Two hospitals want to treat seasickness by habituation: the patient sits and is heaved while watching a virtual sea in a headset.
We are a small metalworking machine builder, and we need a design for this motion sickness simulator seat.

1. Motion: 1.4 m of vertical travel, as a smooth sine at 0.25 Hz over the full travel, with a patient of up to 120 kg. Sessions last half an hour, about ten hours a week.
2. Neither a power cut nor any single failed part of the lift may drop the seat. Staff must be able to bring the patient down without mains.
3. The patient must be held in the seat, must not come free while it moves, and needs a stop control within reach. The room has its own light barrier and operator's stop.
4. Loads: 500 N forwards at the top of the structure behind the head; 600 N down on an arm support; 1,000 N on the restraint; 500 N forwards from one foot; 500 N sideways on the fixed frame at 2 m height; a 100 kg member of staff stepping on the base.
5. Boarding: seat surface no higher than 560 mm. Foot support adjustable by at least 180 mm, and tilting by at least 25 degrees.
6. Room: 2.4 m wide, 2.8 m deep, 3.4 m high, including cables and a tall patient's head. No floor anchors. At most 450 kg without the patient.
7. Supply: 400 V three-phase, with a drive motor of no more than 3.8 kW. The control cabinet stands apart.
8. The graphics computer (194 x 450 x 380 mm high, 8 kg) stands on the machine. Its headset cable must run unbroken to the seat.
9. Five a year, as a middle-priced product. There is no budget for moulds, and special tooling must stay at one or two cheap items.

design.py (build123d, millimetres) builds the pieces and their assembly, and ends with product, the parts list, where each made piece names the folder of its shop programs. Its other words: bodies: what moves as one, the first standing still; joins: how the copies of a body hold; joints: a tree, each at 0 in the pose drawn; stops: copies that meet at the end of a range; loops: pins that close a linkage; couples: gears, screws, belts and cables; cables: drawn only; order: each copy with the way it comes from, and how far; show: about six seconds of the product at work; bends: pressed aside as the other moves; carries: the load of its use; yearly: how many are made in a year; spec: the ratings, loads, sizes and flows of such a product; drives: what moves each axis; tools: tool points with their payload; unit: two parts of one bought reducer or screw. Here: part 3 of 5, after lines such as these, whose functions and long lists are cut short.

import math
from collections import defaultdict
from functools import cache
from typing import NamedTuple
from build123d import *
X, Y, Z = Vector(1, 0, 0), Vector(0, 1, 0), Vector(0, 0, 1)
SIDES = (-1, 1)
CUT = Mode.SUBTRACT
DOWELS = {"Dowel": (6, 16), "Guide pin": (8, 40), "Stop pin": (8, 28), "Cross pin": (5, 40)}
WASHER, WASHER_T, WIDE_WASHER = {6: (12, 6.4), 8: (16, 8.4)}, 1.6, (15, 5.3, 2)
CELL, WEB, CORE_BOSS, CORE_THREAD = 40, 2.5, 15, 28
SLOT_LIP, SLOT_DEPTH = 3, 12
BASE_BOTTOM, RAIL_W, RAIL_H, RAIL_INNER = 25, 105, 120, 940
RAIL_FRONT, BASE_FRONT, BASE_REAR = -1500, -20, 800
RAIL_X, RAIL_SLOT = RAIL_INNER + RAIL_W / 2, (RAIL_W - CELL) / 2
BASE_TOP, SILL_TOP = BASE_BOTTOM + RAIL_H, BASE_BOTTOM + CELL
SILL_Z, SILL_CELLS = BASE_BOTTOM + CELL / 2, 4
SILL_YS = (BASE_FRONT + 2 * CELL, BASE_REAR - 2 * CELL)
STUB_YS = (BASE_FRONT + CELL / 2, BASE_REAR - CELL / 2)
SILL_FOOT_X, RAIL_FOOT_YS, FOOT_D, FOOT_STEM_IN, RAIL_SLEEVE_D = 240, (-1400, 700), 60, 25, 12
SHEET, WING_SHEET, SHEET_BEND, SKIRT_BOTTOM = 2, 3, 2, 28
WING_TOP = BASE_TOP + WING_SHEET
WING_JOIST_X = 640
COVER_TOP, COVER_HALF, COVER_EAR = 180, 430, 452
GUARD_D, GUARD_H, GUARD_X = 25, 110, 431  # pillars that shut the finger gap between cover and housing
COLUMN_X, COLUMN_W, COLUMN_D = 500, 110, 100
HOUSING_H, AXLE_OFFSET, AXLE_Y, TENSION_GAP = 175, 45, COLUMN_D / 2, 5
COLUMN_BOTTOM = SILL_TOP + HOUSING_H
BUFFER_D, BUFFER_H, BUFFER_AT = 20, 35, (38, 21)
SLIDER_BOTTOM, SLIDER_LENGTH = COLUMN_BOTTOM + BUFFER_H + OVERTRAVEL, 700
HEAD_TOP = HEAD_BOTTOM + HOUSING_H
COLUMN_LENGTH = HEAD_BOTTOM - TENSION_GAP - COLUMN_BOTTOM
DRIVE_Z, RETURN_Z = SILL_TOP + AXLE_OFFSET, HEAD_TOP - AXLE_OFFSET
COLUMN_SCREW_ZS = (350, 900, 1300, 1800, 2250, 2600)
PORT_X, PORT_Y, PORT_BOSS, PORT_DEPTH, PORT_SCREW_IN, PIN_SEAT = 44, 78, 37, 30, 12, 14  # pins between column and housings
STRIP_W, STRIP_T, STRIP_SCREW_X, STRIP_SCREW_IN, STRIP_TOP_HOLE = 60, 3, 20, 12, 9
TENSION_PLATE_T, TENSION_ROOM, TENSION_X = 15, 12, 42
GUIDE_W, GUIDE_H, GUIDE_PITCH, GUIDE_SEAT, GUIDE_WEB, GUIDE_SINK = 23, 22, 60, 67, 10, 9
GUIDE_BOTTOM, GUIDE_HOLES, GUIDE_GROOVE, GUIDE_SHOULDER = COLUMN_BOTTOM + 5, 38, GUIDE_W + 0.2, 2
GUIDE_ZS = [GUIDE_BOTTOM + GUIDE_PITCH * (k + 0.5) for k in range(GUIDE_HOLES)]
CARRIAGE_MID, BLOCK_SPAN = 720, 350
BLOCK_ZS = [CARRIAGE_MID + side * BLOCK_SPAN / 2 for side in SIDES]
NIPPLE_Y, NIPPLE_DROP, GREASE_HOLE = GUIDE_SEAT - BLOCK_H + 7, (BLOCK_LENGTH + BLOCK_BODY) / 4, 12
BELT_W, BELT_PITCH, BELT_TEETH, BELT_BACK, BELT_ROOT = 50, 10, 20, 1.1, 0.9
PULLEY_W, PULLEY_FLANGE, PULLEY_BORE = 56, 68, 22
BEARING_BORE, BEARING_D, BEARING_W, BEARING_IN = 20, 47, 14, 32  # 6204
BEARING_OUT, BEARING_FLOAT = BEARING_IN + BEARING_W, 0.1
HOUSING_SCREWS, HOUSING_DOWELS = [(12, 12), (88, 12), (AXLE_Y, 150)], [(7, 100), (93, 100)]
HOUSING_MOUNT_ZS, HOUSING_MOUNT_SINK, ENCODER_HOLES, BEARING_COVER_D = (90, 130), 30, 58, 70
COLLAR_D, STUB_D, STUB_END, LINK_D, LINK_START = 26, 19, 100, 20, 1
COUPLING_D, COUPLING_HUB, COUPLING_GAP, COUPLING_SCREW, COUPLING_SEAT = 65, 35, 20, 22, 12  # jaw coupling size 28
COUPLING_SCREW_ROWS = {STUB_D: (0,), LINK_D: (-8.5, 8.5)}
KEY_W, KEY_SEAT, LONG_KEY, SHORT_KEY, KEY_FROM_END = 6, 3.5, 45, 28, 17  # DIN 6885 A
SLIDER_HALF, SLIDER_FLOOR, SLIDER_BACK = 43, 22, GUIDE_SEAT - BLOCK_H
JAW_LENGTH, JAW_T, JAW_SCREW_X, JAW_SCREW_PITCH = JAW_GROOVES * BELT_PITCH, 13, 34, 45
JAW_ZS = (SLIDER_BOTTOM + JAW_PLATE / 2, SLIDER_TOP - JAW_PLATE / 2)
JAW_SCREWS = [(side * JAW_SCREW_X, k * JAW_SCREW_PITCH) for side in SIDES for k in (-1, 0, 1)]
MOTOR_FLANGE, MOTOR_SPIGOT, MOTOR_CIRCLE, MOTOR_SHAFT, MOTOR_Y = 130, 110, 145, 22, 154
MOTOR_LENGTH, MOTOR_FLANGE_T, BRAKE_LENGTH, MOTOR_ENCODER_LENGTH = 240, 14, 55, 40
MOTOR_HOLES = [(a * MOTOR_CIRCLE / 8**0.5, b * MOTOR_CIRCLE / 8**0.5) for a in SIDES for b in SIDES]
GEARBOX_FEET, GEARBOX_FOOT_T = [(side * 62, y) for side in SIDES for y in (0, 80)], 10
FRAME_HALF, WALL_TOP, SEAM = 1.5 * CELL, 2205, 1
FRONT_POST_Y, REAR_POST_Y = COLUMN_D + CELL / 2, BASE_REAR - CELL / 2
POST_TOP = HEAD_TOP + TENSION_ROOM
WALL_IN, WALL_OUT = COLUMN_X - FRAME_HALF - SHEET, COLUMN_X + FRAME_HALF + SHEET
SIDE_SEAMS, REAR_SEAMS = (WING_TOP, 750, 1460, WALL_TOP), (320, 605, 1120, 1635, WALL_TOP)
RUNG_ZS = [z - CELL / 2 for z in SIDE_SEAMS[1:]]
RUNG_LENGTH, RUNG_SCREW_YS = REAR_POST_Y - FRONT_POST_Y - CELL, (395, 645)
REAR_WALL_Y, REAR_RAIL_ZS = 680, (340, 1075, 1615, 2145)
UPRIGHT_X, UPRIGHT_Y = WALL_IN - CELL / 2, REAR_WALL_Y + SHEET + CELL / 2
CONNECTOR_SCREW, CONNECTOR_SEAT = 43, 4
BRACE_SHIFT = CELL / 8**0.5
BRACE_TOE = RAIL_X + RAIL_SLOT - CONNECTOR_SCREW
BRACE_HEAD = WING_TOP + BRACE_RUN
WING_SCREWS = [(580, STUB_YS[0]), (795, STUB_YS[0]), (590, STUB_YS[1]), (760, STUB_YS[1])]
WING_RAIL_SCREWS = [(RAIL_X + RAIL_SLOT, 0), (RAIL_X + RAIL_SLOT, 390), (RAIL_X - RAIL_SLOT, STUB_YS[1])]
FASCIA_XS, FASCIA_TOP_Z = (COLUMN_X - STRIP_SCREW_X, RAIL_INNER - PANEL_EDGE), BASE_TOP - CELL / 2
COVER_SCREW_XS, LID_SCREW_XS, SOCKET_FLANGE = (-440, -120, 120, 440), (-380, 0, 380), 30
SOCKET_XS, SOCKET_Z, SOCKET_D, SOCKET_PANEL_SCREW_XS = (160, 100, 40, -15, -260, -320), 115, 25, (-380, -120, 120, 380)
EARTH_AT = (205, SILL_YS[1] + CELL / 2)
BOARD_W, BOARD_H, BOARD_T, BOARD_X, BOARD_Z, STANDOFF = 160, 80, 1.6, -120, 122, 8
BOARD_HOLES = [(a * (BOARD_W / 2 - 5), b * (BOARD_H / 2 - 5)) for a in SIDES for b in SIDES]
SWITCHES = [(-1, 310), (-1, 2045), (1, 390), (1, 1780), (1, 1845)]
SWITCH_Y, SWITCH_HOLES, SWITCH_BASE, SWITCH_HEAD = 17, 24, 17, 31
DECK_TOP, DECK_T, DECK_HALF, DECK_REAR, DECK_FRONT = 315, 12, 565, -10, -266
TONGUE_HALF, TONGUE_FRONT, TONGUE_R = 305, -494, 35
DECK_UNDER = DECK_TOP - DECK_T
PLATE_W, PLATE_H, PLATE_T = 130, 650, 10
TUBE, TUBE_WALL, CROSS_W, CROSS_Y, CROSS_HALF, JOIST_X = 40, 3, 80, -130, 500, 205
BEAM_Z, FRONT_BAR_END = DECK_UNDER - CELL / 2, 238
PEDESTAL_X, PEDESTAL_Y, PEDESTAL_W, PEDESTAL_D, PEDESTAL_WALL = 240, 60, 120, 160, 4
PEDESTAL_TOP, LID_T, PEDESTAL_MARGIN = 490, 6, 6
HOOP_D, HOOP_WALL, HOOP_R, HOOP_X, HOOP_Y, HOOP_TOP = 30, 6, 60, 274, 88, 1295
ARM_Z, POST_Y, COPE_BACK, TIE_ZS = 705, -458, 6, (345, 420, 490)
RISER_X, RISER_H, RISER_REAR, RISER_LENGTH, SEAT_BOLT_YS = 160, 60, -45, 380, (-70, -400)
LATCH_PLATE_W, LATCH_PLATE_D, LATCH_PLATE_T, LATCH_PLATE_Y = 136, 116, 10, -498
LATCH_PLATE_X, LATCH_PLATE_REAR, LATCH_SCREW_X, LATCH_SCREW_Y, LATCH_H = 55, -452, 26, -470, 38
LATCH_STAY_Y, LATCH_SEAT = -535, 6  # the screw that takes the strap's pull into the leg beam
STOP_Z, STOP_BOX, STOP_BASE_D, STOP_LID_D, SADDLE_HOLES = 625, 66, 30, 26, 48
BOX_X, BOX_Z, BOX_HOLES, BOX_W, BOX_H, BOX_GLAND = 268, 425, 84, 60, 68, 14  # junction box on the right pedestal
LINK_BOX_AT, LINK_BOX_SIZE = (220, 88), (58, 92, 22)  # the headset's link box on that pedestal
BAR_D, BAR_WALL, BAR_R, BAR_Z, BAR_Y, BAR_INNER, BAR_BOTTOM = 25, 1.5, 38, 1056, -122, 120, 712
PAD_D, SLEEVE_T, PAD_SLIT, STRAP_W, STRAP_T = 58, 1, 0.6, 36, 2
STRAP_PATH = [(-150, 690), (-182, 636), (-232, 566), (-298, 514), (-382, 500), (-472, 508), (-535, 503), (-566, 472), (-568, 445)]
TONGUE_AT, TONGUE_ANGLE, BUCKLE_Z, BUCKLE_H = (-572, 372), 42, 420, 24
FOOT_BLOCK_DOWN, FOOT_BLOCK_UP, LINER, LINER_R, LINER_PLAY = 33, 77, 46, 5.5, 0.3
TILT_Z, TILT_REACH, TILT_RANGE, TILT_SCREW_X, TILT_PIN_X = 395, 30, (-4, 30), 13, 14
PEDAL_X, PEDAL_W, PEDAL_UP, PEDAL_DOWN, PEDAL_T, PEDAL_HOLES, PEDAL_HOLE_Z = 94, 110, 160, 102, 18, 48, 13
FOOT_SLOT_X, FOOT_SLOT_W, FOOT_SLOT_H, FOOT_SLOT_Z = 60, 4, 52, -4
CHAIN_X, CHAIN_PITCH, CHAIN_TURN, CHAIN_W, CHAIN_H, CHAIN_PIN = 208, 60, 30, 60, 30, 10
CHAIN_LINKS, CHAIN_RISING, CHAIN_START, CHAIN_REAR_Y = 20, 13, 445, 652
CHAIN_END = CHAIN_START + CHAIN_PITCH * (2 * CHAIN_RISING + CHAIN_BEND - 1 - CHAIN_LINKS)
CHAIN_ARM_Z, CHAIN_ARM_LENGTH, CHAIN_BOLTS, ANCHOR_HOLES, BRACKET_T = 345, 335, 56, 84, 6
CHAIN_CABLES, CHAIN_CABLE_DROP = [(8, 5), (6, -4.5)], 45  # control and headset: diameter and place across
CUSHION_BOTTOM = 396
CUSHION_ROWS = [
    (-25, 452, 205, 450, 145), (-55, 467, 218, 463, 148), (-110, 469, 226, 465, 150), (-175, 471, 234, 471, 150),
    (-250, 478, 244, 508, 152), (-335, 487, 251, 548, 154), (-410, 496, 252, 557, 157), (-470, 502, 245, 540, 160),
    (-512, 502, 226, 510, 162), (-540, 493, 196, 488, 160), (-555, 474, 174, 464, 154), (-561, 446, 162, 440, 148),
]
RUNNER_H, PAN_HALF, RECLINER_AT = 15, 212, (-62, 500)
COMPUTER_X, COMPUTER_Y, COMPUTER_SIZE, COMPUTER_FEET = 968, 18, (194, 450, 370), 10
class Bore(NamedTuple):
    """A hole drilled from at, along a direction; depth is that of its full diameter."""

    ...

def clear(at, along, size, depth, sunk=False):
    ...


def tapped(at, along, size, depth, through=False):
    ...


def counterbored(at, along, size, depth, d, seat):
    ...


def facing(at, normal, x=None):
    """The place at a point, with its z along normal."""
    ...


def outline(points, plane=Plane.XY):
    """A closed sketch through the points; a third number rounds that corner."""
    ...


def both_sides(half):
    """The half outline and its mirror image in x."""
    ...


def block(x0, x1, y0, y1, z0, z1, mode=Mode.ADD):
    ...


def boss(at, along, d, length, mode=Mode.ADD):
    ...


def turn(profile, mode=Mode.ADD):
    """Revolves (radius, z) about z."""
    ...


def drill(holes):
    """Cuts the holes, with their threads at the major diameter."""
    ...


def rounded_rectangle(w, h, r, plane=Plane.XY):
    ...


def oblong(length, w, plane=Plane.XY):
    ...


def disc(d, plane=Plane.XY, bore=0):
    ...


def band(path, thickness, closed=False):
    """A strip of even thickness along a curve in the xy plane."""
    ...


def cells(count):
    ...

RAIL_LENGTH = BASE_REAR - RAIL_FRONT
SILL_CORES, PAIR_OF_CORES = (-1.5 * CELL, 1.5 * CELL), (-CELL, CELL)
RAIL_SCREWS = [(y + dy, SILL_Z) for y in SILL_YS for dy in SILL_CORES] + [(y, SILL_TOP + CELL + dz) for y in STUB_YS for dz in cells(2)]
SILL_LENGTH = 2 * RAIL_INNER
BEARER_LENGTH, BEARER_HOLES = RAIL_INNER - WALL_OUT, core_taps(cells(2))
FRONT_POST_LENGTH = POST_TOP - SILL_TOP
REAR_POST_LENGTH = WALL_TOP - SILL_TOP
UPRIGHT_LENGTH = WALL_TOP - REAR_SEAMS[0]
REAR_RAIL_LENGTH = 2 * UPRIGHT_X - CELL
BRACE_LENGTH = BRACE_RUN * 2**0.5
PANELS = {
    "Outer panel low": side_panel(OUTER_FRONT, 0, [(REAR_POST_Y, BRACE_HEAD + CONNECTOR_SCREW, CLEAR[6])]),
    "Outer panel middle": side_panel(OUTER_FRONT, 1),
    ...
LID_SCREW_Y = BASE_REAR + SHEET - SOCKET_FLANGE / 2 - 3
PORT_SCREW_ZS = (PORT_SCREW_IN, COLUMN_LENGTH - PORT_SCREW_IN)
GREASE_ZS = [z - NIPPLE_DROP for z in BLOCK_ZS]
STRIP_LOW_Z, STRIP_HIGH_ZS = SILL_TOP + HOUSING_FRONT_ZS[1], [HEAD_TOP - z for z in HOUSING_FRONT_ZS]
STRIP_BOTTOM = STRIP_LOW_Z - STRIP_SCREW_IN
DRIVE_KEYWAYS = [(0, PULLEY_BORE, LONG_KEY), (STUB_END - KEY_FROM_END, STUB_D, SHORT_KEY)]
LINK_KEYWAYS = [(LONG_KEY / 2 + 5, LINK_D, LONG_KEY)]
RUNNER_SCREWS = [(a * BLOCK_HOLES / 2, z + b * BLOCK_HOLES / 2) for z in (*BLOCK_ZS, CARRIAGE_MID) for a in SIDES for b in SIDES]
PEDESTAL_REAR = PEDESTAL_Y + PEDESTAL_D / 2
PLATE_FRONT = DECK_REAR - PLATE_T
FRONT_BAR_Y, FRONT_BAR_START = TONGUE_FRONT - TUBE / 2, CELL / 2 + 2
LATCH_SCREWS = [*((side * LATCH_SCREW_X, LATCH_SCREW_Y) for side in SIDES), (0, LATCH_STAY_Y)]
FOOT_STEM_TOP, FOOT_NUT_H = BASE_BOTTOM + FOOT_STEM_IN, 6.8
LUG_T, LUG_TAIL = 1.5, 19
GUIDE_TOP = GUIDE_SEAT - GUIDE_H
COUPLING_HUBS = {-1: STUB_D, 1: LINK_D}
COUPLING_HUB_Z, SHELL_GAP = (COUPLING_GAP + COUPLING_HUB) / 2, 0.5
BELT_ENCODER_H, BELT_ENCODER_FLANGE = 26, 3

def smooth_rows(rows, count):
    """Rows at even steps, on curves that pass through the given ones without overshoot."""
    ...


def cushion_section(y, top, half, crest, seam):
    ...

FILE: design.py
def make_seat_cushion():
    with BuildPart() as cushion:
        add(Solid.make_loft([cushion_section(*row) for row in smooth_rows(CUSHION_ROWS, 24)]))
    return cushion.part


RUNNER_BOTTOM = DECK_TOP + RISER_H
SEAT_TAPS = [tapped((side * RISER_X, y, RUNNER_BOTTOM), Z, 8, RUNNER_H - 2, through=True) for side in SIDES for y in SEAT_BOLT_YS]


def make_seat_base():
    """Runners, pan and the two recliners."""
    pan_bottom, (hinge_y, hinge_z) = RUNNER_BOTTOM + RUNNER_H, RECLINER_AT
    with BuildPart() as base:
        extrude(rounded_rectangle(2 * PAN_HALF, 440, 40, Plane((0, -250, pan_bottom))), CUSHION_BOTTOM - pan_bottom)
        for side in SIDES:
            block(side * (RISER_X - 16), side * (RISER_X + 16), RISER_REAR - RISER_LENGTH - 15, RISER_REAR + 10, RUNNER_BOTTOM, pan_bottom)
            block(side * (PAN_HALF - 20), side * 236, hinge_y - 45, hinge_y + 5, pan_bottom, CUSHION_BOTTOM)
            arm = [(hinge_y - 45, pan_bottom), (hinge_y + 5, pan_bottom), (hinge_y + 22, hinge_z + 22, 20), (hinge_y - 22, hinge_z + 22, 20)]
            extrude(outline(arm, Plane.YZ.offset(side * 232)), 4, dir=X * side)
            boss((side * 222, hinge_y, hinge_z), X * side, 52, 24)
        drill(SEAT_TAPS)
    return base.part


LATCH_BOTTOM, LATCH_FRONT, LATCH_REAR, LATCH_HALF, TONGUE_BLADE = DECK_TOP + LATCH_PLATE_T, -576, -460, 36, 30
TONGUE_PLANE = Plane((0, *TONGUE_AT), x_dir=X, z_dir=(0, math.cos(math.radians(TONGUE_ANGLE)), -math.sin(math.radians(TONGUE_ANGLE))))


def make_interlock():
    """Safety switch that locks the strap's tongue by a spring; its solenoid, or the key in its front, lets go."""
    with BuildPart() as interlock:
        block(-LATCH_HALF, LATCH_HALF, LATCH_FRONT, LATCH_REAR, LATCH_BOTTOM, LATCH_BOTTOM + LATCH_H)
        fillet(interlock.edges().filter_by(Axis.Z), 4)
        boss((0, LATCH_FRONT, LATCH_BOTTOM + 18), -Y, 16, 3)
        boss((0, LATCH_REAR, LATCH_BOTTOM + 16), Y, 16, 14)
        extrude(rounded_rectangle(31, 4.4, 0, TONGUE_PLANE), TONGUE_BLADE, mode=CUT)
        drill([hole for x, y in LATCH_SCREWS for hole in counterbored((x, y, LATCH_BOTTOM + LATCH_H), -Z, 6, LATCH_H, 11, LATCH_SEAT)])
    return interlock.part


def make_strap_tongue():
    y, z = TONGUE_AT
    with BuildPart() as tongue:
        extrude(rounded_rectangle(30, 3, 0, TONGUE_PLANE), TONGUE_BLADE)
        extrude(rounded_rectangle(56, 30, 5, Plane((0, y + 1, z + 13), x_dir=X, z_dir=-Y)), 3)
        block(-STRAP_W / 2 - 1, STRAP_W / 2 + 1, y - 3, y + 2, z + 8, z + 13, CUT)
    return tongue.part


STRAP_WAY = Vector(0, STRAP_PATH[0][0] - BAR_Y, STRAP_PATH[0][1] - BAR_BOTTOM).normalized()


def make_crotch_strap():
    """Sewn round the shoulder bar and led through the buckle, where its loose end pulls the bar down onto the patient; a short sewn loop holds the buckle to the tongue."""
    y, z = TONGUE_AT
    start = (BAR_Y + STRAP_WAY.Y * (BAR_D + STRAP_T) / 2, BAR_BOTTOM + STRAP_WAY.Z * (BAR_D + STRAP_T) / 2)
    loop = outline([(y + 5, z + 56), (y - 6, z + 46), (y - 6, z + 9), (y + 5, z + 9)]) - outline([(y + 3, z + 51), (y - 4, z + 45), (y - 4, z + 11), (y + 3, z + 11)])
    with BuildPart() as strap:
        extrude(Plane.YZ * band(Edge.make_spline([Vector(p) for p in (start, *STRAP_PATH, (y + 4, z + 45))]), STRAP_T), STRAP_W / 2, both=True)
        extrude(disc(BAR_D + 2 * STRAP_T, Plane((0, BAR_Y, BAR_BOTTOM), z_dir=X), BAR_D), STRAP_W / 2, both=True)
        extrude(Plane.YZ * loop, STRAP_W / 2, both=True)
        extrude(outline([(-14, z + 44), (-38, z + 30), (-84, z - 28), (-52, z - 44), (-14, z + 22)], Plane((0, y - 5.5, 0), x_dir=X, z_dir=-Y)), STRAP_T)
    return strap.part


def make_strap_buckle():
    """A sprung cam, which lets the strap be drawn tighter only, over an eye for the sewn loop; the lock in its front keeps hands from letting it out."""
    y, top, half = TONGUE_AT[0] + 4, BUCKLE_Z + BUCKLE_H, STRAP_W / 2 + 0.5
    with BuildPart() as buckle:
        extrude(rounded_rectangle(2 * half + 8, 17, 2, Plane((0, y - 3.5, BUCKLE_Z))), BUCKLE_H)
        block(-half - 4, half + 4, y - 7, y - 2, BUCKLE_Z - 9, BUCKLE_Z)
        block(-half, half, y - 12, y + 5, BUCKLE_Z - 3, top - 12, CUT)
        block(-half, half, y - STRAP_T / 2, y + STRAP_T / 2, BUCKLE_Z, top, CUT)
        boss((0, y - 12, top - 6), -Y, 9, 4)
    return buckle.part


STOP_TAPS = [tapped((side * SADDLE_HOLES / 2, 0, 0), Z, 4, 12, through=True) for side in SIDES]
MUSHROOM = [(0, 0), (14, 0), (14, 8), (10, 8), (10, 16), (20, 16), (20, 26, 5), (0, 29)]


def make_stop_base():
    with BuildPart() as base:
        extrude(rounded_rectangle(STOP_BOX, STOP_BOX, 5), STOP_BASE_D)
        boss((0, -STOP_BOX / 2, STOP_BASE_D / 2), -Y, 16, 14)
        drill(STOP_TAPS)
    return base.part


def make_stop_lid():
    with BuildPart() as lid:
        extrude(rounded_rectangle(STOP_BOX, STOP_BOX, 5), STOP_LID_D)
        fillet(lid.faces().sort_by(Axis.Z)[-1].edges(), 3)
        drill([Bore((a * 24, b * 24, STOP_LID_D), -Z, 7, 8) for a in SIDES for b in SIDES])
    return lid.part


def make_saddle():
    """Draws the stop box against the post."""
    r = HOOP_D / 2
    strap = both_sides([(r, 0.5), (SADDLE_HOLES / 2 + 7, 0.5), (SADDLE_HOLES / 2 + 7, 2.5), (r + 2, 2.5), (r + 2, HOOP_D + 2, r + 2)])
    with BuildPart() as saddle:
        extrude(outline(strap), 10, both=True)
        extrude(outline(both_sides([(r, 0), (r, HOOP_D, r)])), 10, both=True, mode=CUT)
        drill([clear((side * SADDLE_HOLES / 2, 2.5, 0), -Y, 4, 2) for side in SIDES])
    return saddle.part


LEVER_STUD, LEVER_THREAD = 25, 20


def make_clamp_lever(stud=True):
    """With a stud, or with a tapped insert."""
    end = [(0, -LEVER_STUD), (3.4, -LEVER_STUD), (4, 0.6 - LEVER_STUD)] if stud else [(0, LEVER_THREAD), (4, LEVER_THREAD)]
    with BuildPart() as lever:
        extrude(outline([(5, 18), (62, 34, 3), (62, 43, 3), (5, 30)], Plane.XZ), 6, both=True)
        turn([*end, (4, 0), (8, 0), (8, 8), (10, 9), (9, 30, 3), (0, 30)])
    return lever.part


def make_link_box():
    """The drag chain's cable plugs into its rear, the headset's into its top."""
    w, d, h = LINK_BOX_SIZE
    with BuildPart() as box:
        extrude(rounded_rectangle(w, d, 8), h)
        fillet(box.faces().sort_by(Axis.Z)[-1].edges(), 3)
        boss((0, d / 2, h / 2), Y, 14, 12)
        boss((0, d / 4, h), Z, 14, 12)
    return box.part


def make_junction_box():
    """With a gland for each lead; the one on its lid takes the drag chain's control cable."""
    glands = [*(((BOX_W / 2, y), X) for y in (-20, 0, 20)), ((-BOX_W / 2, 0), -X)]
    with BuildPart() as box:
        extrude(rounded_rectangle(BOX_W, BOX_H, 4), 40)
        for at, way in glands:
            boss((*at, 20), way, 15, BOX_GLAND)
        extrude(rounded_rectangle(20, BOX_HOLES + 12, 4), 3)
        boss((0, 0, 40), Z, 24, 16)
        drill([clear((0, side * BOX_HOLES / 2, 3), -Z, 4, 3) for side in SIDES])
    return box.part


def chain_cheeks(z, to, pinned):
    """A pair of round cheeks about z that run on to the height to: inner ones with pins, or outer ones with holes."""
    inner, outer = (CHAIN_W / 2 - 8.2, CHAIN_W / 2 - 4.2) if pinned else (CHAIN_W / 2 - 4, CHAIN_W / 2)
    for side in SIDES:
        boss((side * inner, 0, z), X * side, CHAIN_H, outer - inner)
        block(side * inner, side * outer, -CHAIN_H / 2, CHAIN_H / 2, z, to)
        if pinned:
            boss((side * inner, 0, z), X * side, CHAIN_PIN, CHAIN_W / 2 - inner)
        else:
            boss((side * inner, 0, z), X * side, CHAIN_PIN + 0.3, outer - inner, CUT)


def make_chain_link(divided):
    """Every second link has a divider between the two cables."""
    free = CHAIN_H / 2 + 0.5
    with BuildPart() as link:
        block(-CHAIN_W / 2, CHAIN_W / 2, -CHAIN_H / 2, CHAIN_H / 2, free, CHAIN_PITCH - free)
        block(8.2 - CHAIN_W / 2, CHAIN_W / 2 - 8.2, 3 - CHAIN_H / 2, CHAIN_H / 2 - 3, 0, CHAIN_PITCH, CUT)
        if divided:
            block(-0.75, 0.75, -CHAIN_H / 2, CHAIN_H / 2, CHAIN_PITCH / 2 - 5, CHAIN_PITCH / 2 + 5)
        chain_cheeks(0, free, True)
        chain_cheeks(CHAIN_PITCH, CHAIN_PITCH - free, False)
    return link.part


def make_chain_foot():
    """With a strain relief that grips both cables."""
    drop, front = CHAIN_ARM_Z + TUBE / 2 - CHAIN_START, -CHAIN_BOLTS / 2 - 22
    with BuildPart() as foot:
        block(-CHAIN_W / 2, CHAIN_W / 2, front, CHAIN_BOLTS / 2 + 10, drop, drop + BRACKET_T)
        block(-15, 15, front, front + 8, drop, 10 - CHAIN_CABLE_DROP)
        drill([Bore((x, front, -CHAIN_CABLE_DROP), Y, d, 8) for d, x in CHAIN_CABLES])
        chain_cheeks(0, drop, False)
        drill([clear((0, side * CHAIN_BOLTS / 2, drop), Z, 6, BRACKET_T) for side in SIDES])
    return foot.part


def make_chain_anchor():
    """With a strain relief that grips both cables."""
    wall, level = REAR_WALL_Y - CHAIN_REAR_Y, REAR_RAIL_ZS[1] - CHAIN_END
    with BuildPart() as anchor:
        block(-ANCHOR_HOLES / 2 - 10, ANCHOR_HOLES / 2 + 10, wall - BRACKET_T, wall, level - 15, level + 15)
        for side in SIDES:
            block(side * (CHAIN_W / 2 - 8.2), side * (CHAIN_W / 2 - 4.2), -CHAIN_H / 2, wall, level - 15, level + 15)
        block(8.2 - CHAIN_W / 2, CHAIN_W / 2 - 8.2, -10, wall, level - 15, level - 7)
        drill([Bore((x, 0, level - 15), Z, d, 8) for d, x in CHAIN_CABLES])
        chain_cheeks(0, level, True)
        drill([clear((side * ANCHOR_HOLES / 2, wall, level), -Y, 6, BRACKET_T) for side in SIDES])
    return anchor.part


PIVOT_DROP = BEAM_Z + FOOT_BLOCK_UP - TILT_Z
PIVOT_TAP = [tapped((0, 0, PIVOT_DROP), Z, 8, 12, through=True)]
LEAF_TAPS = [tapped((side * TILT_SCREW_X, TILT_REACH, 0), -Y, 6, 8, through=True) for side in SIDES]


def make_pivot_fork():
    """Its pin draws the cheeks onto the leaf; the web between them stops the leaf's tail; two pegs keep it from turning."""
    with BuildPart() as fork:
        block(-9, 9, -20, -12, PIVOT_DROP, 0)
        with Locations(Rot(TILT_RANGE[1], 0, 0) * Pos(0, -15, 14)):
            Box(CELL, CELL, CELL, mode=CUT)
        block(-CELL / 2, CELL / 2, -CELL / 2, CELL / 2, PIVOT_DROP, -21)
        for side in SIDES:
            extrude(outline(both_sides([(18, -21), (18, 18, 18)]), Plane.YZ.offset(side * 9)), CELL / 2 - 9, dir=X * side)
            boss((side * CELL / 2, 0, 0), X * side, 14, 3)
            boss((side * TILT_PIN_X, 0, PIVOT_DROP), -Z, 6, 6)
        boss((-CELL / 2, 0, 0), X, 8, CELL)
        drill(PIVOT_TAP)
    return fork.part


def make_pivot_leaf():
    with BuildPart() as leaf:
        block(-CELL / 2, CELL / 2, TILT_REACH - 8, TILT_REACH, -CELL / 2, CELL / 2)
        boss((-9, 0, 0), X, 28, 18)
        block(-9, 9, 0, TILT_REACH, -10, 10)
        block(-9, 9, -22, 0, -6, 6)
        boss((-9, 0, 0), X, 8.04, 18, CUT)
        drill(LEAF_TAPS)
    return leaf.part


PEDAL_TAPS = [tapped((side * PEDAL_HOLES / 2, PEDAL_HOLE_Z, 0), Z, 6, 15, through=True) for side in SIDES]


def make_foot_pad():
    """A sole with a rounded rim and a heel cup."""
    half = PEDAL_W / 2
    with BuildPart() as pad:
        extrude(outline(both_sides([(half - 8, -PEDAL_DOWN, half - 12), (half, 0), (half, PEDAL_UP, half - 1)])), PEDAL_T)
        fillet(pad.faces().sort_by(Axis.Z)[0].edges(), 6)
        heel = Plane((0, half - 8 - PEDAL_DOWN, PEDAL_T))
        extrude(disc(2 * half - 18, heel, 2 * half - 26) & rounded_rectangle(PEDAL_W, half, 0, heel.shift_origin(heel.origin - Y * (half / 2))), 35, dir=Z)
        drill(PEDAL_TAPS)
    return pad.part


FOOT_STRAP_W, FOOT_STRAP_FRONT, FOOT_STRAP_REAR = 20, -42, 100


def make_foot_strap(tail):
    """A loop through two slots and over the instep; one hangs its loose end out at the side."""
    with BuildPart() as strap:
        for grow, mode in ((STRAP_T / 2, Mode.ADD), (-STRAP_T / 2, CUT)):
            half = FOOT_SLOT_X + grow
            extrude(outline(both_sides([(half, FOOT_STRAP_FRONT - grow, 41 + grow), (half, FOOT_STRAP_REAR + grow, 56 + grow)])), FOOT_STRAP_W, mode=mode)
        if tail:
            end = [(-FOOT_SLOT_X, 22), (-110, 22, 22), (-110, -70), (-108, -70), (-108, 20, 20), (-FOOT_SLOT_X, 20)]
            extrude(outline(end, Plane.XZ.offset(-16)), FOOT_STRAP_W, dir=Y)
    return strap.part


def make_computer():
    w, d, h = COMPUTER_SIZE
    with BuildPart() as case:
        block(-w / 2, w / 2, 0, d, COMPUTER_FEET, COMPUTER_FEET + h)
        fillet(case.edges().filter_by(Axis.X).group_by(Axis.Y)[0], 14)
        block(-w / 2 + 25, w / 2 - 25, 150, 300, COMPUTER_FEET + h - 2, COMPUTER_FEET + h, CUT)
        block(-w / 2 + 8, w / 2 - 8, -1, 1, COMPUTER_FEET + 22, COMPUTER_FEET + h - 22, CUT)
        boss((0, 1, 95), -Y, 30, 2)
        for x in (-75, 35):
            for y in (45, d - 35):
                boss((x, y, 0), Z, 26, COMPUTER_FEET)
    return case.part


def make_headset():
    with BuildPart() as headset:
        block(-20, 70, -90, 90, 0, 95)
        fillet(headset.edges(), 28)
        strap = Plane((-35, 0, 30))
        extrude(oblong(180, 156, strap) - oblong(174, 150, strap), 35, dir=Z)
    return headset.part


def make_cabinet_plug():
    with BuildPart() as plug:
        block(-45, 45, -75, 0, 0, 43)
        fillet(plug.edges().filter_by(Axis.Y), 6)
    return plug.part


# ---------------------------------------------------------------- where each copy stands, in the order of assembly

PLACES, BODIES, JOINS = defaultdict(list), defaultdict(list), []
FASTENERS = {}


class Stage:
    """The machine, or a group of it that is built aside: its copies and its steps."""

    def __init__(self, name, body="frame", origin=Location()):
        self.name, self.body, self.origin, self.steps = name, body, origin, []

    def aside(self, name, body=None, origin=Location()):
        return Stage(name, body or self.body, self.origin * origin)

    def world(self, way):
        return [round(v, 6) for v in (Rot(*self.origin.orientation) * Pos(way)).position]

    def copy(self, piece, place, body=None):
        PLACES[piece].append(self.origin * place)
        BODIES[body or self.body].append(label := f"{piece}-{len(PLACES[piece])}")
        return label

    def step(self, labels, way=None, travel=60, **how):
        self.steps.append({"put": labels, **({"from": self.world(way), "travel": travel} if way else {}), **how})
        return labels

    def put(self, piece, *places, way=None, travel=60, body=None, **how):
        labels = self.step([self.copy(piece, place, body) for place in places], way, travel, **how)
        return labels[0] if len(labels) == 1 else labels

    def unit(self, parts, way=None, travel=60, **how):
        """The parts of one bought unit: (piece, place) or (piece, place, body)."""
        return self.step([self.copy(*part) for part in parts], way, travel, **how)

    def take(self, group, way=None, travel=300, **how):
        self.steps.append(group)
        self.step([f"@{group.name}"], way, travel, **how)

    def profile(self, piece, place, length, way=None, travel=300):
        """A slotted profile; it is loaded with its slot nuts before it goes in."""
        host = self.aside(f"{piece} {len(PLACES[piece]) + 1} with nuts", origin=place)
        host.label, host.length = host.put(piece, Location()), length
        self.take(host, way, travel)
        return host

    def slot_nut(self, d, spot, normal):
        """One more of the nuts that slide in from this profile's end; spot and normal are in the machine's frame."""
        inside = self.origin.inverse()
        place = facing((inside * Pos(spot)).position, (Rot(*inside.orientation) * Pos(normal)).position, Z)
        if len(self.steps) == 1:
            self.step([], Z, self.length + 20)
        self.steps[1]["put"].append(self.copy(f"Slot nut M{d}", place))

    def screws(self, standard, d, length, spots, way, body=None):
        """Screws whose heads bear on the spots, driven from that way."""
        FASTENERS[name := f"{SCREW_NAMES[standard]} M{d}x{length}"] = (standard, d, length)
        return self.put(name, *(facing(spot, way) for spot in spots), way=way, travel=length + 10, body=body)

    def washers(self, spots, way, d=6):
        """Gives the spots on top of them."""
        self.put(f"Washer M{d}", *(facing(spot, way) for spot in spots), way=way, travel=20)
        return [Vector(spot) + way * WASHER_T for spot in spots]

    def slot_screws(self, standard, d, length, grip, fixings, way):
        """Screws into slot nuts: (profile, spot on its face), through grip."""
        for host, spot in fixings:
            host.slot_nut(d, spot, way)
        return self.screws(standard, d, length, [Vector(spot) + way * grip for _, spot in fixings], way)

    def order(self):
        steps = []
        for step in self.steps:
            if isinstance(step, dict):
                alone = steps and "group" in steps[-1] and len(steps[-1]["steps"]) == 1
                steps.append({**step, "put": steps.pop()["steps"][0]["put"]} if alone else step)
            else:
                steps.append({"group": step.name, "steps": step.order()})
        return steps


CAP, BUTTON, SUNK, GRUB = "ISO4762", "ISO7380", "ISO10642", "ISO4026"
SCREW_NAMES = {CAP: "Cap screw", BUTTON: "Button screw", SUNK: "Countersunk screw", GRUB: "Set screw"}
HAND = {-1: "left", 1: "right"}


def join(how, one, *others):
    JOINS.extend([one, other, how] for other in others)


def rail_screws(stage, side, places):
    """Through a floor rail into a beam's cores; sleeves keep the hollow rail from being crushed."""
    spots = [(side * (RAIL_INNER + RAIL_W), y, z) for y, z in places]
    stage.put("Rail sleeve", *(facing(spot, -X * side) for spot in spots), way=X * side, travel=RAIL_W + 10)
    stage.screws(CAP, 8, 130, stage.washers(spots, X * side, 8), X * side)

def wall_frame(frame, side):
    """Two posts and three rungs."""
    wall, x = frame.aside(f"{HAND[side]} wall frame"), side * COLUMN_X
    front = wall.profile("Front post", Pos(x, FRONT_POST_Y, SILL_TOP), FRONT_POST_LENGTH)
    rungs = [wall.profile("Rung", facing((x, FRONT_POST_Y + CELL / 2, z), Y, -X), RUNG_LENGTH, Y) for z in RUNG_ZS]
    wall.screws(CAP, 8, 50, [(x + dx, COLUMN_D + SLOT_DEPTH, z) for dx in PAIR_OF_CORES for z in RUNG_ZS], -Y)
    rear = wall.profile("Rear post", Pos(x, REAR_POST_Y, SILL_TOP), REAR_POST_LENGTH, Y)
    wall.screws(CAP, 8, 50, [(x + dx, BASE_REAR - SLOT_DEPTH, z) for dx in PAIR_OF_CORES for z in RUNG_ZS], Y)
    join("press", rear.label, wall.put("Post cap", Pos(x, REAR_POST_Y, WALL_TOP), way=Z))
    frame.take(wall, Z)
    frame.screws(CAP, 8, 50, [(x + dx, y, BASE_BOTTOM + SLOT_DEPTH) for dx in PAIR_OF_CORES for y in (FRONT_POST_Y, REAR_POST_Y)], -Z)
    return front, rear, rungs


def base_frame(machine):
    frame = machine.aside("base and wall frames")
    sill = lambda y, way: frame.profile("Sill", facing((-RAIL_INNER, y, SILL_Z), X, Y), SILL_LENGTH, way)
    rail = lambda side, way: frame.profile("Floor rail", facing((side * RAIL_X, RAIL_FRONT, BASE_BOTTOM + RAIL_H / 2), Y, -X), RAIL_LENGTH, way)
    rails = {-1: rail(-1, None)}
    sills = [sill(y, X) for y in SILL_YS]
    rails[1] = rail(1, X)
    for side in SIDES:
        rail_screws(frame, side, [(y, z) for y, z in RAIL_SCREWS if z == SILL_Z])
        for y, way in ((RAIL_FRONT, -Y), (BASE_REAR, Y)):
            join("press", rails[side].label, frame.put("Rail cap", facing((side * RAIL_X, y, BASE_BOTTOM + RAIL_H / 2), way, X), way=way))
    walls = {side: wall_frame(frame, side) for side in SIDES}
    feet = [(host, (side * SILL_FOOT_X, y + SILL_CORES[0])) for host, y in zip(sills, SILL_YS) for side in SIDES]
    feet += [(rails[side], (side * RAIL_X, y)) for side in SIDES for y in RAIL_FOOT_YS]
    for host, (x, y) in feet:
        host.slot_nut(8, (x, y, BASE_BOTTOM), -Z)
        foot = frame.aside(f"foot {len(PLACES['Levelling foot']) + 1}")
        foot.put("Levelling foot", Pos(x, y, 0))
        foot.put("Nut M8", Pos(x, y, BASE_BOTTOM - FOOT_NUT_H), way=Z, travel=FOOT_STEM_IN + 20)
        frame.take(foot, -Z, FOOT_STEM_IN + 20)
    machine.take(frame)
    return rails, sills, walls


def pulley_head(column, side, driven):
    """Two housing halves round a pulley, its shaft and two bearings; two pins locate them on the column, and set screws hold these."""
    name, axle = f"{HAND[side]} {'drive' if driven else 'return'}", Vector(0, AXLE_Y, DRIVE_Z if driven else RETURN_Z)
    body, inward = "link shaft" if driven else f"{name} pulley", -X * side
    seat = Pos(0, 0, SILL_TOP) if driven else Pos(0, 0, HEAD_TOP) * Rot(0, 180, 0)
    opening = X if driven else -X
    spot = lambda x, y, z: (seat * Pos(x, y, z)).position
    head = column.aside(f"{name} head")
    shaft = head.aside(f"{name} shaft", body, facing(axle, inward, -Y) * Rot(0, 0, 0 if driven else 180 / BELT_TEETH))
    spindle = shaft.put("Drive shaft" if driven else "Return shaft", Location())
    shaft.put("Long key", facing((PULLEY_BORE / 2 - KEY_SEAT, 0, 0), X, Z), way=X, travel=20)
    shaft.put("Pulley", Location(), way=Z, travel=140)
    for way in (-Z, Z):
        place = facing(way * BEARING_IN, way)
        join("press", spindle, shaft.unit([("Bearing inner ring", place), ("Bearing outer ring", place, "frame")], way, 80)[0])
    if not driven:
        join("glue", spindle, shaft.put("Encoder magnet", Pos(0, 0, -BEARING_OUT), way=-Z, travel=20))
    tapped_half = head.put("Housing half tapped", seat)
    head.take(shaft, opening, 170)
    join("press", tapped_half, *head.put("Dowel", *(seat * facing((-8, y, z), X) for y, z in HOUSING_DOWELS), way=opening, travel=30))
    drilled_half = head.put("Housing half drilled", seat, way=opening, travel=120)
    head.screws(CAP, 6, 60, [spot(COLUMN_W / 2 - 6.5, y, z) for y, z in HOUSING_SCREWS], opening)
    for hand, half in zip(SIDES, (tapped_half, drilled_half)):
        join("press", half, head.put("Guide pin", seat * Pos(hand * PORT_X, PORT_Y, HOUSING_H - PIN_SEAT), way=Z if driven else -Z, travel=30))
    head.put("Buffer", *(seat * Pos(hand * BUFFER_AT[0], BUFFER_AT[1], HOUSING_H) for hand in SIDES), way=Z if driven else -Z, travel=20)
    for hand in SIDES:
        face = axle + X * (hand * COLUMN_W / 2)
        if driven and hand != side:
            z, d, _ = DRIVE_KEYWAYS[1]
            head.put("Short key", facing(axle + inward * z - Y * (d / 2 - KEY_SEAT), -Y, X), way=-Y, travel=20, body=body)
        else:
            piece, flange = ("Belt encoder", BELT_ENCODER_FLANGE) if not driven and hand == side else ("Bearing cover", SHEET)
            head.put(piece, facing(face, X * hand, Y), way=X * hand)
            head.screws(BUTTON, 4, 10, [face + X * (hand * flange) + Y * (dy * ENCODER_HOLES / 2) for dy in SIDES], X * hand)
    column.take(head, -Z if driven else Z, 100)
    for hand in SIDES:
        column.screws(GRUB, 6, 6, [(hand * (PORT_X + DOWELS["Guide pin"][0] / 2 + 6), PORT_Y, COLUMN_BOTTOM + PORT_SCREW_ZS[not driven])], X * hand)
    return spindle


def column_unit(machine, side):
    """A belt-driven linear unit, built on the bench. With the carriage unscrewed and on blocks, a new belt is drawn in by the old one."""
    column = machine.aside(f"{HAND[side]} column unit", origin=Pos(side * COLUMN_X, 0, 0))
    host = column.profile(f"Column {HAND[side]}", Pos(0, 0, COLUMN_BOTTOM), COLUMN_LENGTH)
    column.put("Guide rail", Pos(0, 0, GUIDE_BOTTOM), way=-Y, travel=100)
    column.screws(CAP, 6, 22, [(0, GUIDE_TOP + GUIDE_SINK, z) for z in GUIDE_ZS], -Y)
    slider = column.aside(f"{HAND[side]} slider", "carriage")
    slider.put("Slider", Pos(0, 0, SLIDER_BOTTOM))
    slider.put("Ball block", *(Pos(0, 0, z) for z in BLOCK_ZS), way=Y)
    slider.put("Rail clamp", Pos(0, 0, CARRIAGE_MID), way=Y)
    slider.screws(SUNK, 6, 16, [(x, SLIDER_FLOOR, z) for x, z in RUNNER_SCREWS], -Y)
    column.take(slider, Z, COLUMN_LENGTH)
    spindle = pulley_head(column, side, True)
    pulley_head(column, side, False)
    column.put("Belt", Pos(0, AXLE_Y, DRIVE_Z), in_place="threaded")
    column.put("Belt clamp", *(facing((0, SLIDER_FLOOR, z), -Y, X) for z in JAW_ZS), way=-Y, body="carriage")
    column.screws(SUNK, 6, 20, [(x, SLIDER_FLOOR - JAW_T, z + dz) for z in JAW_ZS for x, dz in JAW_SCREWS], -Y, "carriage")
    join("snap", host.label, *column.put("Hole plug", *(facing((COLUMN_W / 2, NIPPLE_Y, z), X) for z in GREASE_ZS), way=X, travel=20))
    for hand in SIDES:
        join("glue", host.label, column.put(f"Gap seal {HAND[hand]}", Pos(0, 0, COLUMN_BOTTOM), in_place="threaded"))
    column.put("Cover strip", Pos(0, -STRIP_T / 2, STRIP_BOTTOM), way=-Y)
    low, high = ([Vector(hand * STRIP_SCREW_X, -STRIP_T, z) for hand in SIDES for z in zs] for zs in ([STRIP_LOW_Z], STRIP_HIGH_ZS))
    column.screws(BUTTON, 5, 10, low, -Y)
    column.put("Wide washer", *(facing(spot, -Y) for spot in high), way=-Y, travel=20)
    column.screws(BUTTON, 5, 12, [spot - Y * WIDE_WASHER[2] for spot in high], -Y)
    for z in (z for at, z in SWITCHES if at == side):
        place = facing((side * COLUMN_W / 2, SWITCH_Y, z), X * side, -Z * side)
        column.unit([("Switch base", place), ("Switch head", place)], X * side)
        column.screws(CAP, 4, 45, [(place * Pos(dz * SWITCH_HOLES / 2, 0, SWITCH_BASE + SWITCH_HEAD - 9)).position for dz in SIDES], X * side)
    return column, host, spindle


def fix_column(machine, side, host, post):
    """Two screws draw the upper housing up its pins to 3 kN in each strand of the belt; the last 0.4 mm, with the cover strip screwed fast,
    stretch that too. The housing's four M8 then lock it. The second column is tightened where running the carriage up and down sets it."""
    x = side * COLUMN_X
    machine.slot_screws(BUTTON, 8, 50, CELL, [(host, (x + dx, COLUMN_D, z)) for dx in PAIR_OF_CORES for z in COLUMN_SCREW_ZS], Y)
    machine.put("Tension plate", Pos(x, 0, POST_TOP), way=Z)
    machine.screws(CAP, 8, 40, [(x + dx, FRONT_POST_Y, POST_TOP + TENSION_PLATE_T) for dx in cells(3)], Z)
    machine.screws(CAP, 8, 40, [(x + hand * TENSION_X, AXLE_Y, POST_TOP + TENSION_PLATE_T) for hand in SIDES], Z)
    heights = [z for dz in HOUSING_MOUNT_ZS for z in (SILL_TOP + dz, HEAD_TOP - dz)]
    machine.slot_screws(CAP, 8, 80, COLUMN_D - HOUSING_MOUNT_SINK, [(post, (x + dx, COLUMN_D, z)) for dx in PAIR_OF_CORES for z in heights], -Y)


def couple_shafts(machine, side, stub, link):
    """The link shafts' shells are tightened last, with the carriage on blocks, so that both belts share its weight."""
    middle = facing((side * (COLUMN_X - STUB_END - COUPLING_GAP / 2), AXLE_Y, DRIVE_Z), -X * side, -Y)
    hubs = machine.put("Coupling", middle, way=-Y, body="link shaft")
    for (end, bore), shaft in zip(COUPLING_HUBS.items(), (stub, link)):
        place = middle * Pos(0, 0, end * COUPLING_HUB_Z)
        join("clamp", shaft, hubs, machine.put(f"Coupling shell {bore}", place, way=Y, body="link shaft"))
        machine.screws(CAP, 8, 25, [(place * Pos(-COUPLING_SEAT, y * COUPLING_SCREW, z)).position for y in SIDES for z in COUPLING_SCREW_ROWS[bore]], Y, "link shaft")


def drive_line(machine, sill, walls):
    """Both columns, then the geared motor with its link shafts from above; it lifts out again with the columns left standing."""
    axle, stubs = Vector(0, AXLE_Y, DRIVE_Z), {}
    for side in SIDES:
        column, host, stubs[side] = column_unit(machine, side)
        machine.take(column, -Y)
        fix_column(machine, side, host, walls[side][0])
    drive, along, motor = machine.aside("geared motor"), facing(axle, X, -Y), facing((0, MOTOR_Y, DRIVE_Z), -Y, X)
    drive.unit([("Gearbox case", Pos(axle)), ("Gearbox output", along, "link shaft"), ("Gearbox pinion", motor, "rotor")])
    for side in SIDES:
        link = drive.aside(f"{HAND[side]} link shaft with key", "link shaft", facing(axle + X * (side * LINK_START), X * side, -Y))
        link.put("Link shaft", Location())
        link.put("Long key", *(facing((d / 2 - KEY_SEAT, 0, z), X, Z) for z, d, _ in LINK_KEYWAYS), way=X, travel=20)
        drive.take(link, X * side, 100)
    rear = lambda depth: motor * Pos(0, 0, -depth)
    parts = [("Servo stator", motor), ("Servo rotor", motor, "rotor"), ("Servo brake", rear(MOTOR_LENGTH)), ("Servo encoder", rear(MOTOR_LENGTH + BRAKE_LENGTH))]
    drive.unit(parts, Y, 80)
    drive.screws(CAP, 8, 25, [(x, MOTOR_Y + MOTOR_FLANGE_T, DRIVE_Z + z) for x, z in MOTOR_HOLES], Y)
    machine.take(drive, Z)
    machine.slot_screws(CAP, 8, 20, GEARBOX_FOOT_T, [(sill, (x, y, SILL_TOP)) for x, y in GEARBOX_FEET], Z)
    for k, side in enumerate(SIDES, 1):
        couple_shafts(machine, side, stubs[side], f"Link shaft-{k}")
        sill.slot_nut(8, spot := (side * GUARD_X, STUB_YS[0], SILL_TOP), Z)
        machine.put("Guard pillar", Pos(spot), way=Z, travel=20)


def socket_panel(machine, sill):
    rear, face = machine.aside("socket panel with board"), BASE_REAR + SHEET
    panel = rear.put("Socket panel", Pos(0, face, SKIRT_BOTTOM) * Rot(0, 0, 180))
    join("press", panel, *rear.put("Clinch nut", *(facing((x, LID_SCREW_Y, COVER_TOP - 2 * SHEET), -Z) for x in LID_SCREW_XS), way=-Z, travel=20))
    join("press", panel, *rear.put("Standoff", *(facing((BOARD_X + u, face, BOARD_Z + v), -Y) for u, v in BOARD_HOLES), way=Y, travel=20))
    for piece, xs in (("Power socket", SOCKET_XS[:1]), ("Signal socket", SOCKET_XS[1:])):
        rear.put(piece, *(facing((x, face, SOCKET_Z), Y) for x in xs), way=Y)
    rear.put("Socket nut", *(facing((x, BASE_REAR, SOCKET_Z), -Y) for x in SOCKET_XS), way=-Y)
    rear.put("Junction board", facing((BOARD_X, BASE_REAR - STANDOFF, BOARD_Z), -Y, X), way=-Y)
    rear.screws(CAP, 3, 6, [(BOARD_X + u, BASE_REAR - STANDOFF - BOARD_T, BOARD_Z + v) for u, v in BOARD_HOLES], -Y)
    machine.take(rear, Y)
    machine.slot_screws(BUTTON, 5, 12, SHEET, [(sill, (x, BASE_REAR, SILL_Z)) for x in SOCKET_PANEL_SCREW_XS], Y)
    machine.put("Earth lug", Pos(*EARTH_AT, SILL_TOP), way=Z)
    machine.slot_screws(CAP, 5, 10, LUG_T, [(sill, (*EARTH_AT, SILL_TOP))], Z)


def side_wall(machine, side, front, rear, rungs):
    outer = ("Outer panel low", "Outer panel middle", "Hand hole panel" if side > 0 else "Outer panel top")
    inner = ("Inner panel low", "Inner panel middle", "Window panel" if side > 0 else "Inner panel top")
    for way, names in ((X * side, outer), (-X * side, inner)):
        face = side * COLUMN_X + way.X * FRAME_HALF
        for name, rung in zip(names, rungs):
            panel = PANELS[name]
            machine.put(name, facing((min(face, face + way.X * SHEET), panel.u0, panel.v0), X, Y), way=way)
            machine.slot_screws(BUTTON, 5, 12, SHEET, [({FRONT_POST_Y: front, REAR_POST_Y: rear}.get(y, rung), (face, y, z)) for y, z in panel.screws], way)


def wing(machine, side, rail, sill):
    """Bearers, joist, top and fascia of the base beside a wall."""
    place = lambda y: facing((side * RAIL_INNER, y, SILL_TOP + CELL), -X * side, Z)
    bearers = {y: machine.profile("Wing bearer", place(y), BEARER_LENGTH, Y * way, 60) for y, way in zip(STUB_YS, SIDES)}
    rail_screws(machine, side, [(y, z) for y, z in RAIL_SCREWS if z > SILL_TOP])
    machine.put("Wing joist", facing((side * WING_JOIST_X, STUB_YS[0] + CELL / 2, SILL_TOP + CELL), Y, Z), way=Z, travel=100)
    for y, way in ((BASE_FRONT + SLOT_DEPTH, -Y), (BASE_REAR - SLOT_DEPTH, Y)):
        machine.screws(CAP, 8, 50, [(side * WING_JOIST_X, y, SILL_TOP + CELL + dz) for dz in cells(2)], way)
    top, fascia = PANELS["Wing cover"], PANELS["Fascia"]
    machine.put("Wing cover", facing((side * top.u0, top.v0, BASE_TOP if side > 0 else WING_TOP), Z * side, X * side), way=X * side, travel=top.u1 - top.u0)
    fixings = [(bearers[y], (side * x, y, BASE_TOP)) for x, y in WING_SCREWS] + [(rail, (side * x, y, BASE_TOP)) for x, y in WING_RAIL_SCREWS]
    machine.slot_screws(BUTTON, 5, 12, WING_SHEET, fixings, Z)
    inner, outer = (side * x for x in FASCIA_XS)
    machine.put("Fascia spacer", facing((inner, 0, FASCIA_TOP_Z), -Y), way=-Y)
    machine.put("Fascia", facing((side * fascia.u0, BASE_FRONT if side > 0 else BASE_FRONT - SHEET, fascia.v0), -Y * side, X * side), way=-Y)
    fixings = [(sill, (x, BASE_FRONT, SILL_Z)) for x in (inner, outer)] + [(bearers[STUB_YS[0]], (outer, BASE_FRONT, FASCIA_TOP_Z))]
    machine.slot_screws(BUTTON, 5, 12, SHEET, fixings, -Y)
    machine.screws(BUTTON, 5, 30, [(inner, BASE_FRONT - SHEET, FASCIA_TOP_Z)], -Y)


def brace(machine, side, rail, post):
    strut, up = machine.aside(f"{HAND[side]} brace"), (Z - X * side).normalized()
    toe, head = facing((side * BRACE_TOE, REAR_POST_Y, WING_TOP), Z, X * side), facing((side * WALL_OUT, REAR_POST_Y, BRACE_HEAD), X * side, Z)
    start = (toe * Pos(BRACE_SHIFT, 0, BRACE_SHIFT)).position
    strut.put("Brace", facing(start, up, Y))
    for place, end, way in ((toe, start, -up), (head, start + up * BRACE_LENGTH, up)):
        strut.put("Brace connector", place, way=way)
        strut.screws(BUTTON, 8, 25, [end + way * 5], way)
    machine.take(strut, (Z + X * side).normalized())
    machine.slot_screws(BUTTON, 6, 16, WING_SHEET + CONNECTOR_SEAT, [(rail, (side * (RAIL_X + RAIL_SLOT), REAR_POST_Y, BASE_TOP))], Z)
    machine.slot_screws(BUTTON, 6, 16, SHEET + CONNECTOR_SEAT, [(post, (side * (WALL_OUT - SHEET), REAR_POST_Y, BRACE_HEAD + CONNECTOR_SCREW))], X * side)


def rear_wall(machine, walls):
    wall = machine.aside("rear wall frame")
    upright = lambda side, way: wall.profile("Rear upright", facing((side * UPRIGHT_X, UPRIGHT_Y, REAR_SEAMS[0]), Z, X * side), UPRIGHT_LENGTH, way)
    uprights = {-1: upright(-1, None)}
    rails = [wall.profile("Rear rail", facing((-REAR_RAIL_LENGTH / 2, UPRIGHT_Y, z), X, Y), REAR_RAIL_LENGTH, X) for z in REAR_RAIL_ZS]
    uprights[1] = upright(1, X)
    for side in SIDES:
        wall.screws(CAP, 8, 50, [(side * (WALL_IN - SLOT_DEPTH), UPRIGHT_Y, z) for z in REAR_RAIL_ZS], X * side)
    machine.take(wall, Z, UPRIGHT_LENGTH + 50)
    for side in SIDES:
        machine.slot_screws(BUTTON, 8, 50, CELL + SHEET, [(rung, (side * (WALL_IN + SHEET), UPRIGHT_Y, z)) for rung, z in zip(walls[side][2], RUNG_ZS)], -X * side)
    for name, rail in zip(("Rear panel low", "Rear panel chain", "Rear panel middle", "Rear panel top"), rails):
        panel = PANELS[name]
        machine.put(name, facing((panel.u0, REAR_WALL_Y + SHEET, panel.v0), -Y, X), way=Z, travel=WALL_TOP - panel.v0 + 20)
        machine.slot_screws(BUTTON, 5, 12, SHEET, [(uprights[round(x / UPRIGHT_X)] if x else rail, (x, REAR_WALL_Y + SHEET, z)) for x, z in panel.screws], -Y)
    return rails[1]


def carriage_weldment(machine):
    """TIG fillet welds, in a jig; the sections are sized for the 110 MPa that the metal keeps beside a weld."""
    weld = machine.aside("carriage weldment", "carriage")
    deck = weld.put("Deck", Pos(0, 0, DECK_UNDER))
    cross = weld.put("Cross tube", facing((-CROSS_HALF, CROSS_Y, BEAM_Z), X, Y), way=-Z)
    join("weld", deck, cross)
    feet = []
    for side in SIDES:
        joist = weld.put("Joist", facing((side * JOIST_X, TONGUE_FRONT, BEAM_Z), Y, X), way=-Z)
        join("weld", joist, deck, cross, weld.put("Front bar", facing((side * FRONT_BAR_START, FRONT_BAR_Y, BEAM_Z), X * side, Y * side), way=-Y))
        plate = weld.put("Carriage plate", facing((side * COLUMN_X, DECK_REAR, DECK_TOP), -Y, X), way=Z)
        gusset = weld.put("Gusset", facing((DECK_HALF * side + PLATE_T * (side < 0), PLATE_FRONT, DECK_TOP), -X, -Y), way=Z)
        pedestal = weld.put("Pedestal", Pos(side * PEDESTAL_X, PEDESTAL_Y, DECK_TOP), way=Z)
        lid = weld.put("Pedestal lid", facing((side * PEDESTAL_X, PEDESTAL_Y, PEDESTAL_TOP - LID_T * (side > 0)), Z * side, X * side), way=Z)
        join("weld", deck, plate, gusset, pedestal)
        join("weld", plate, gusset)
        join("weld", pedestal, lid)
        feet.append(lid)
    join("weld", pedestal, weld.put("Chain arm", facing((CHAIN_X, PEDESTAL_REAR, CHAIN_ARM_Z), Y, -X), way=Y))
    hoop = weld.put("Hoop", Pos(0, HOOP_Y, PEDESTAL_TOP), way=Z)
    join("weld", hoop, *feet)
    for side in SIDES:
        join("weld", weld.put("Armrest", Pos(side * HOOP_X, POST_Y, DECK_TOP), way=-Y), hoop, deck)
    return weld


def pad(stage, tube, foam, sleeve, foam_places, sleeve_place, **how):
    """Foam on a tube, and its sleeve closed round it."""
    cores = [stage.put(foam, place, **how) for place in foam_places]
    join("glue", tube, *cores)
    join("glue", stage.put(sleeve, sleeve_place, in_place="wound"), *cores)
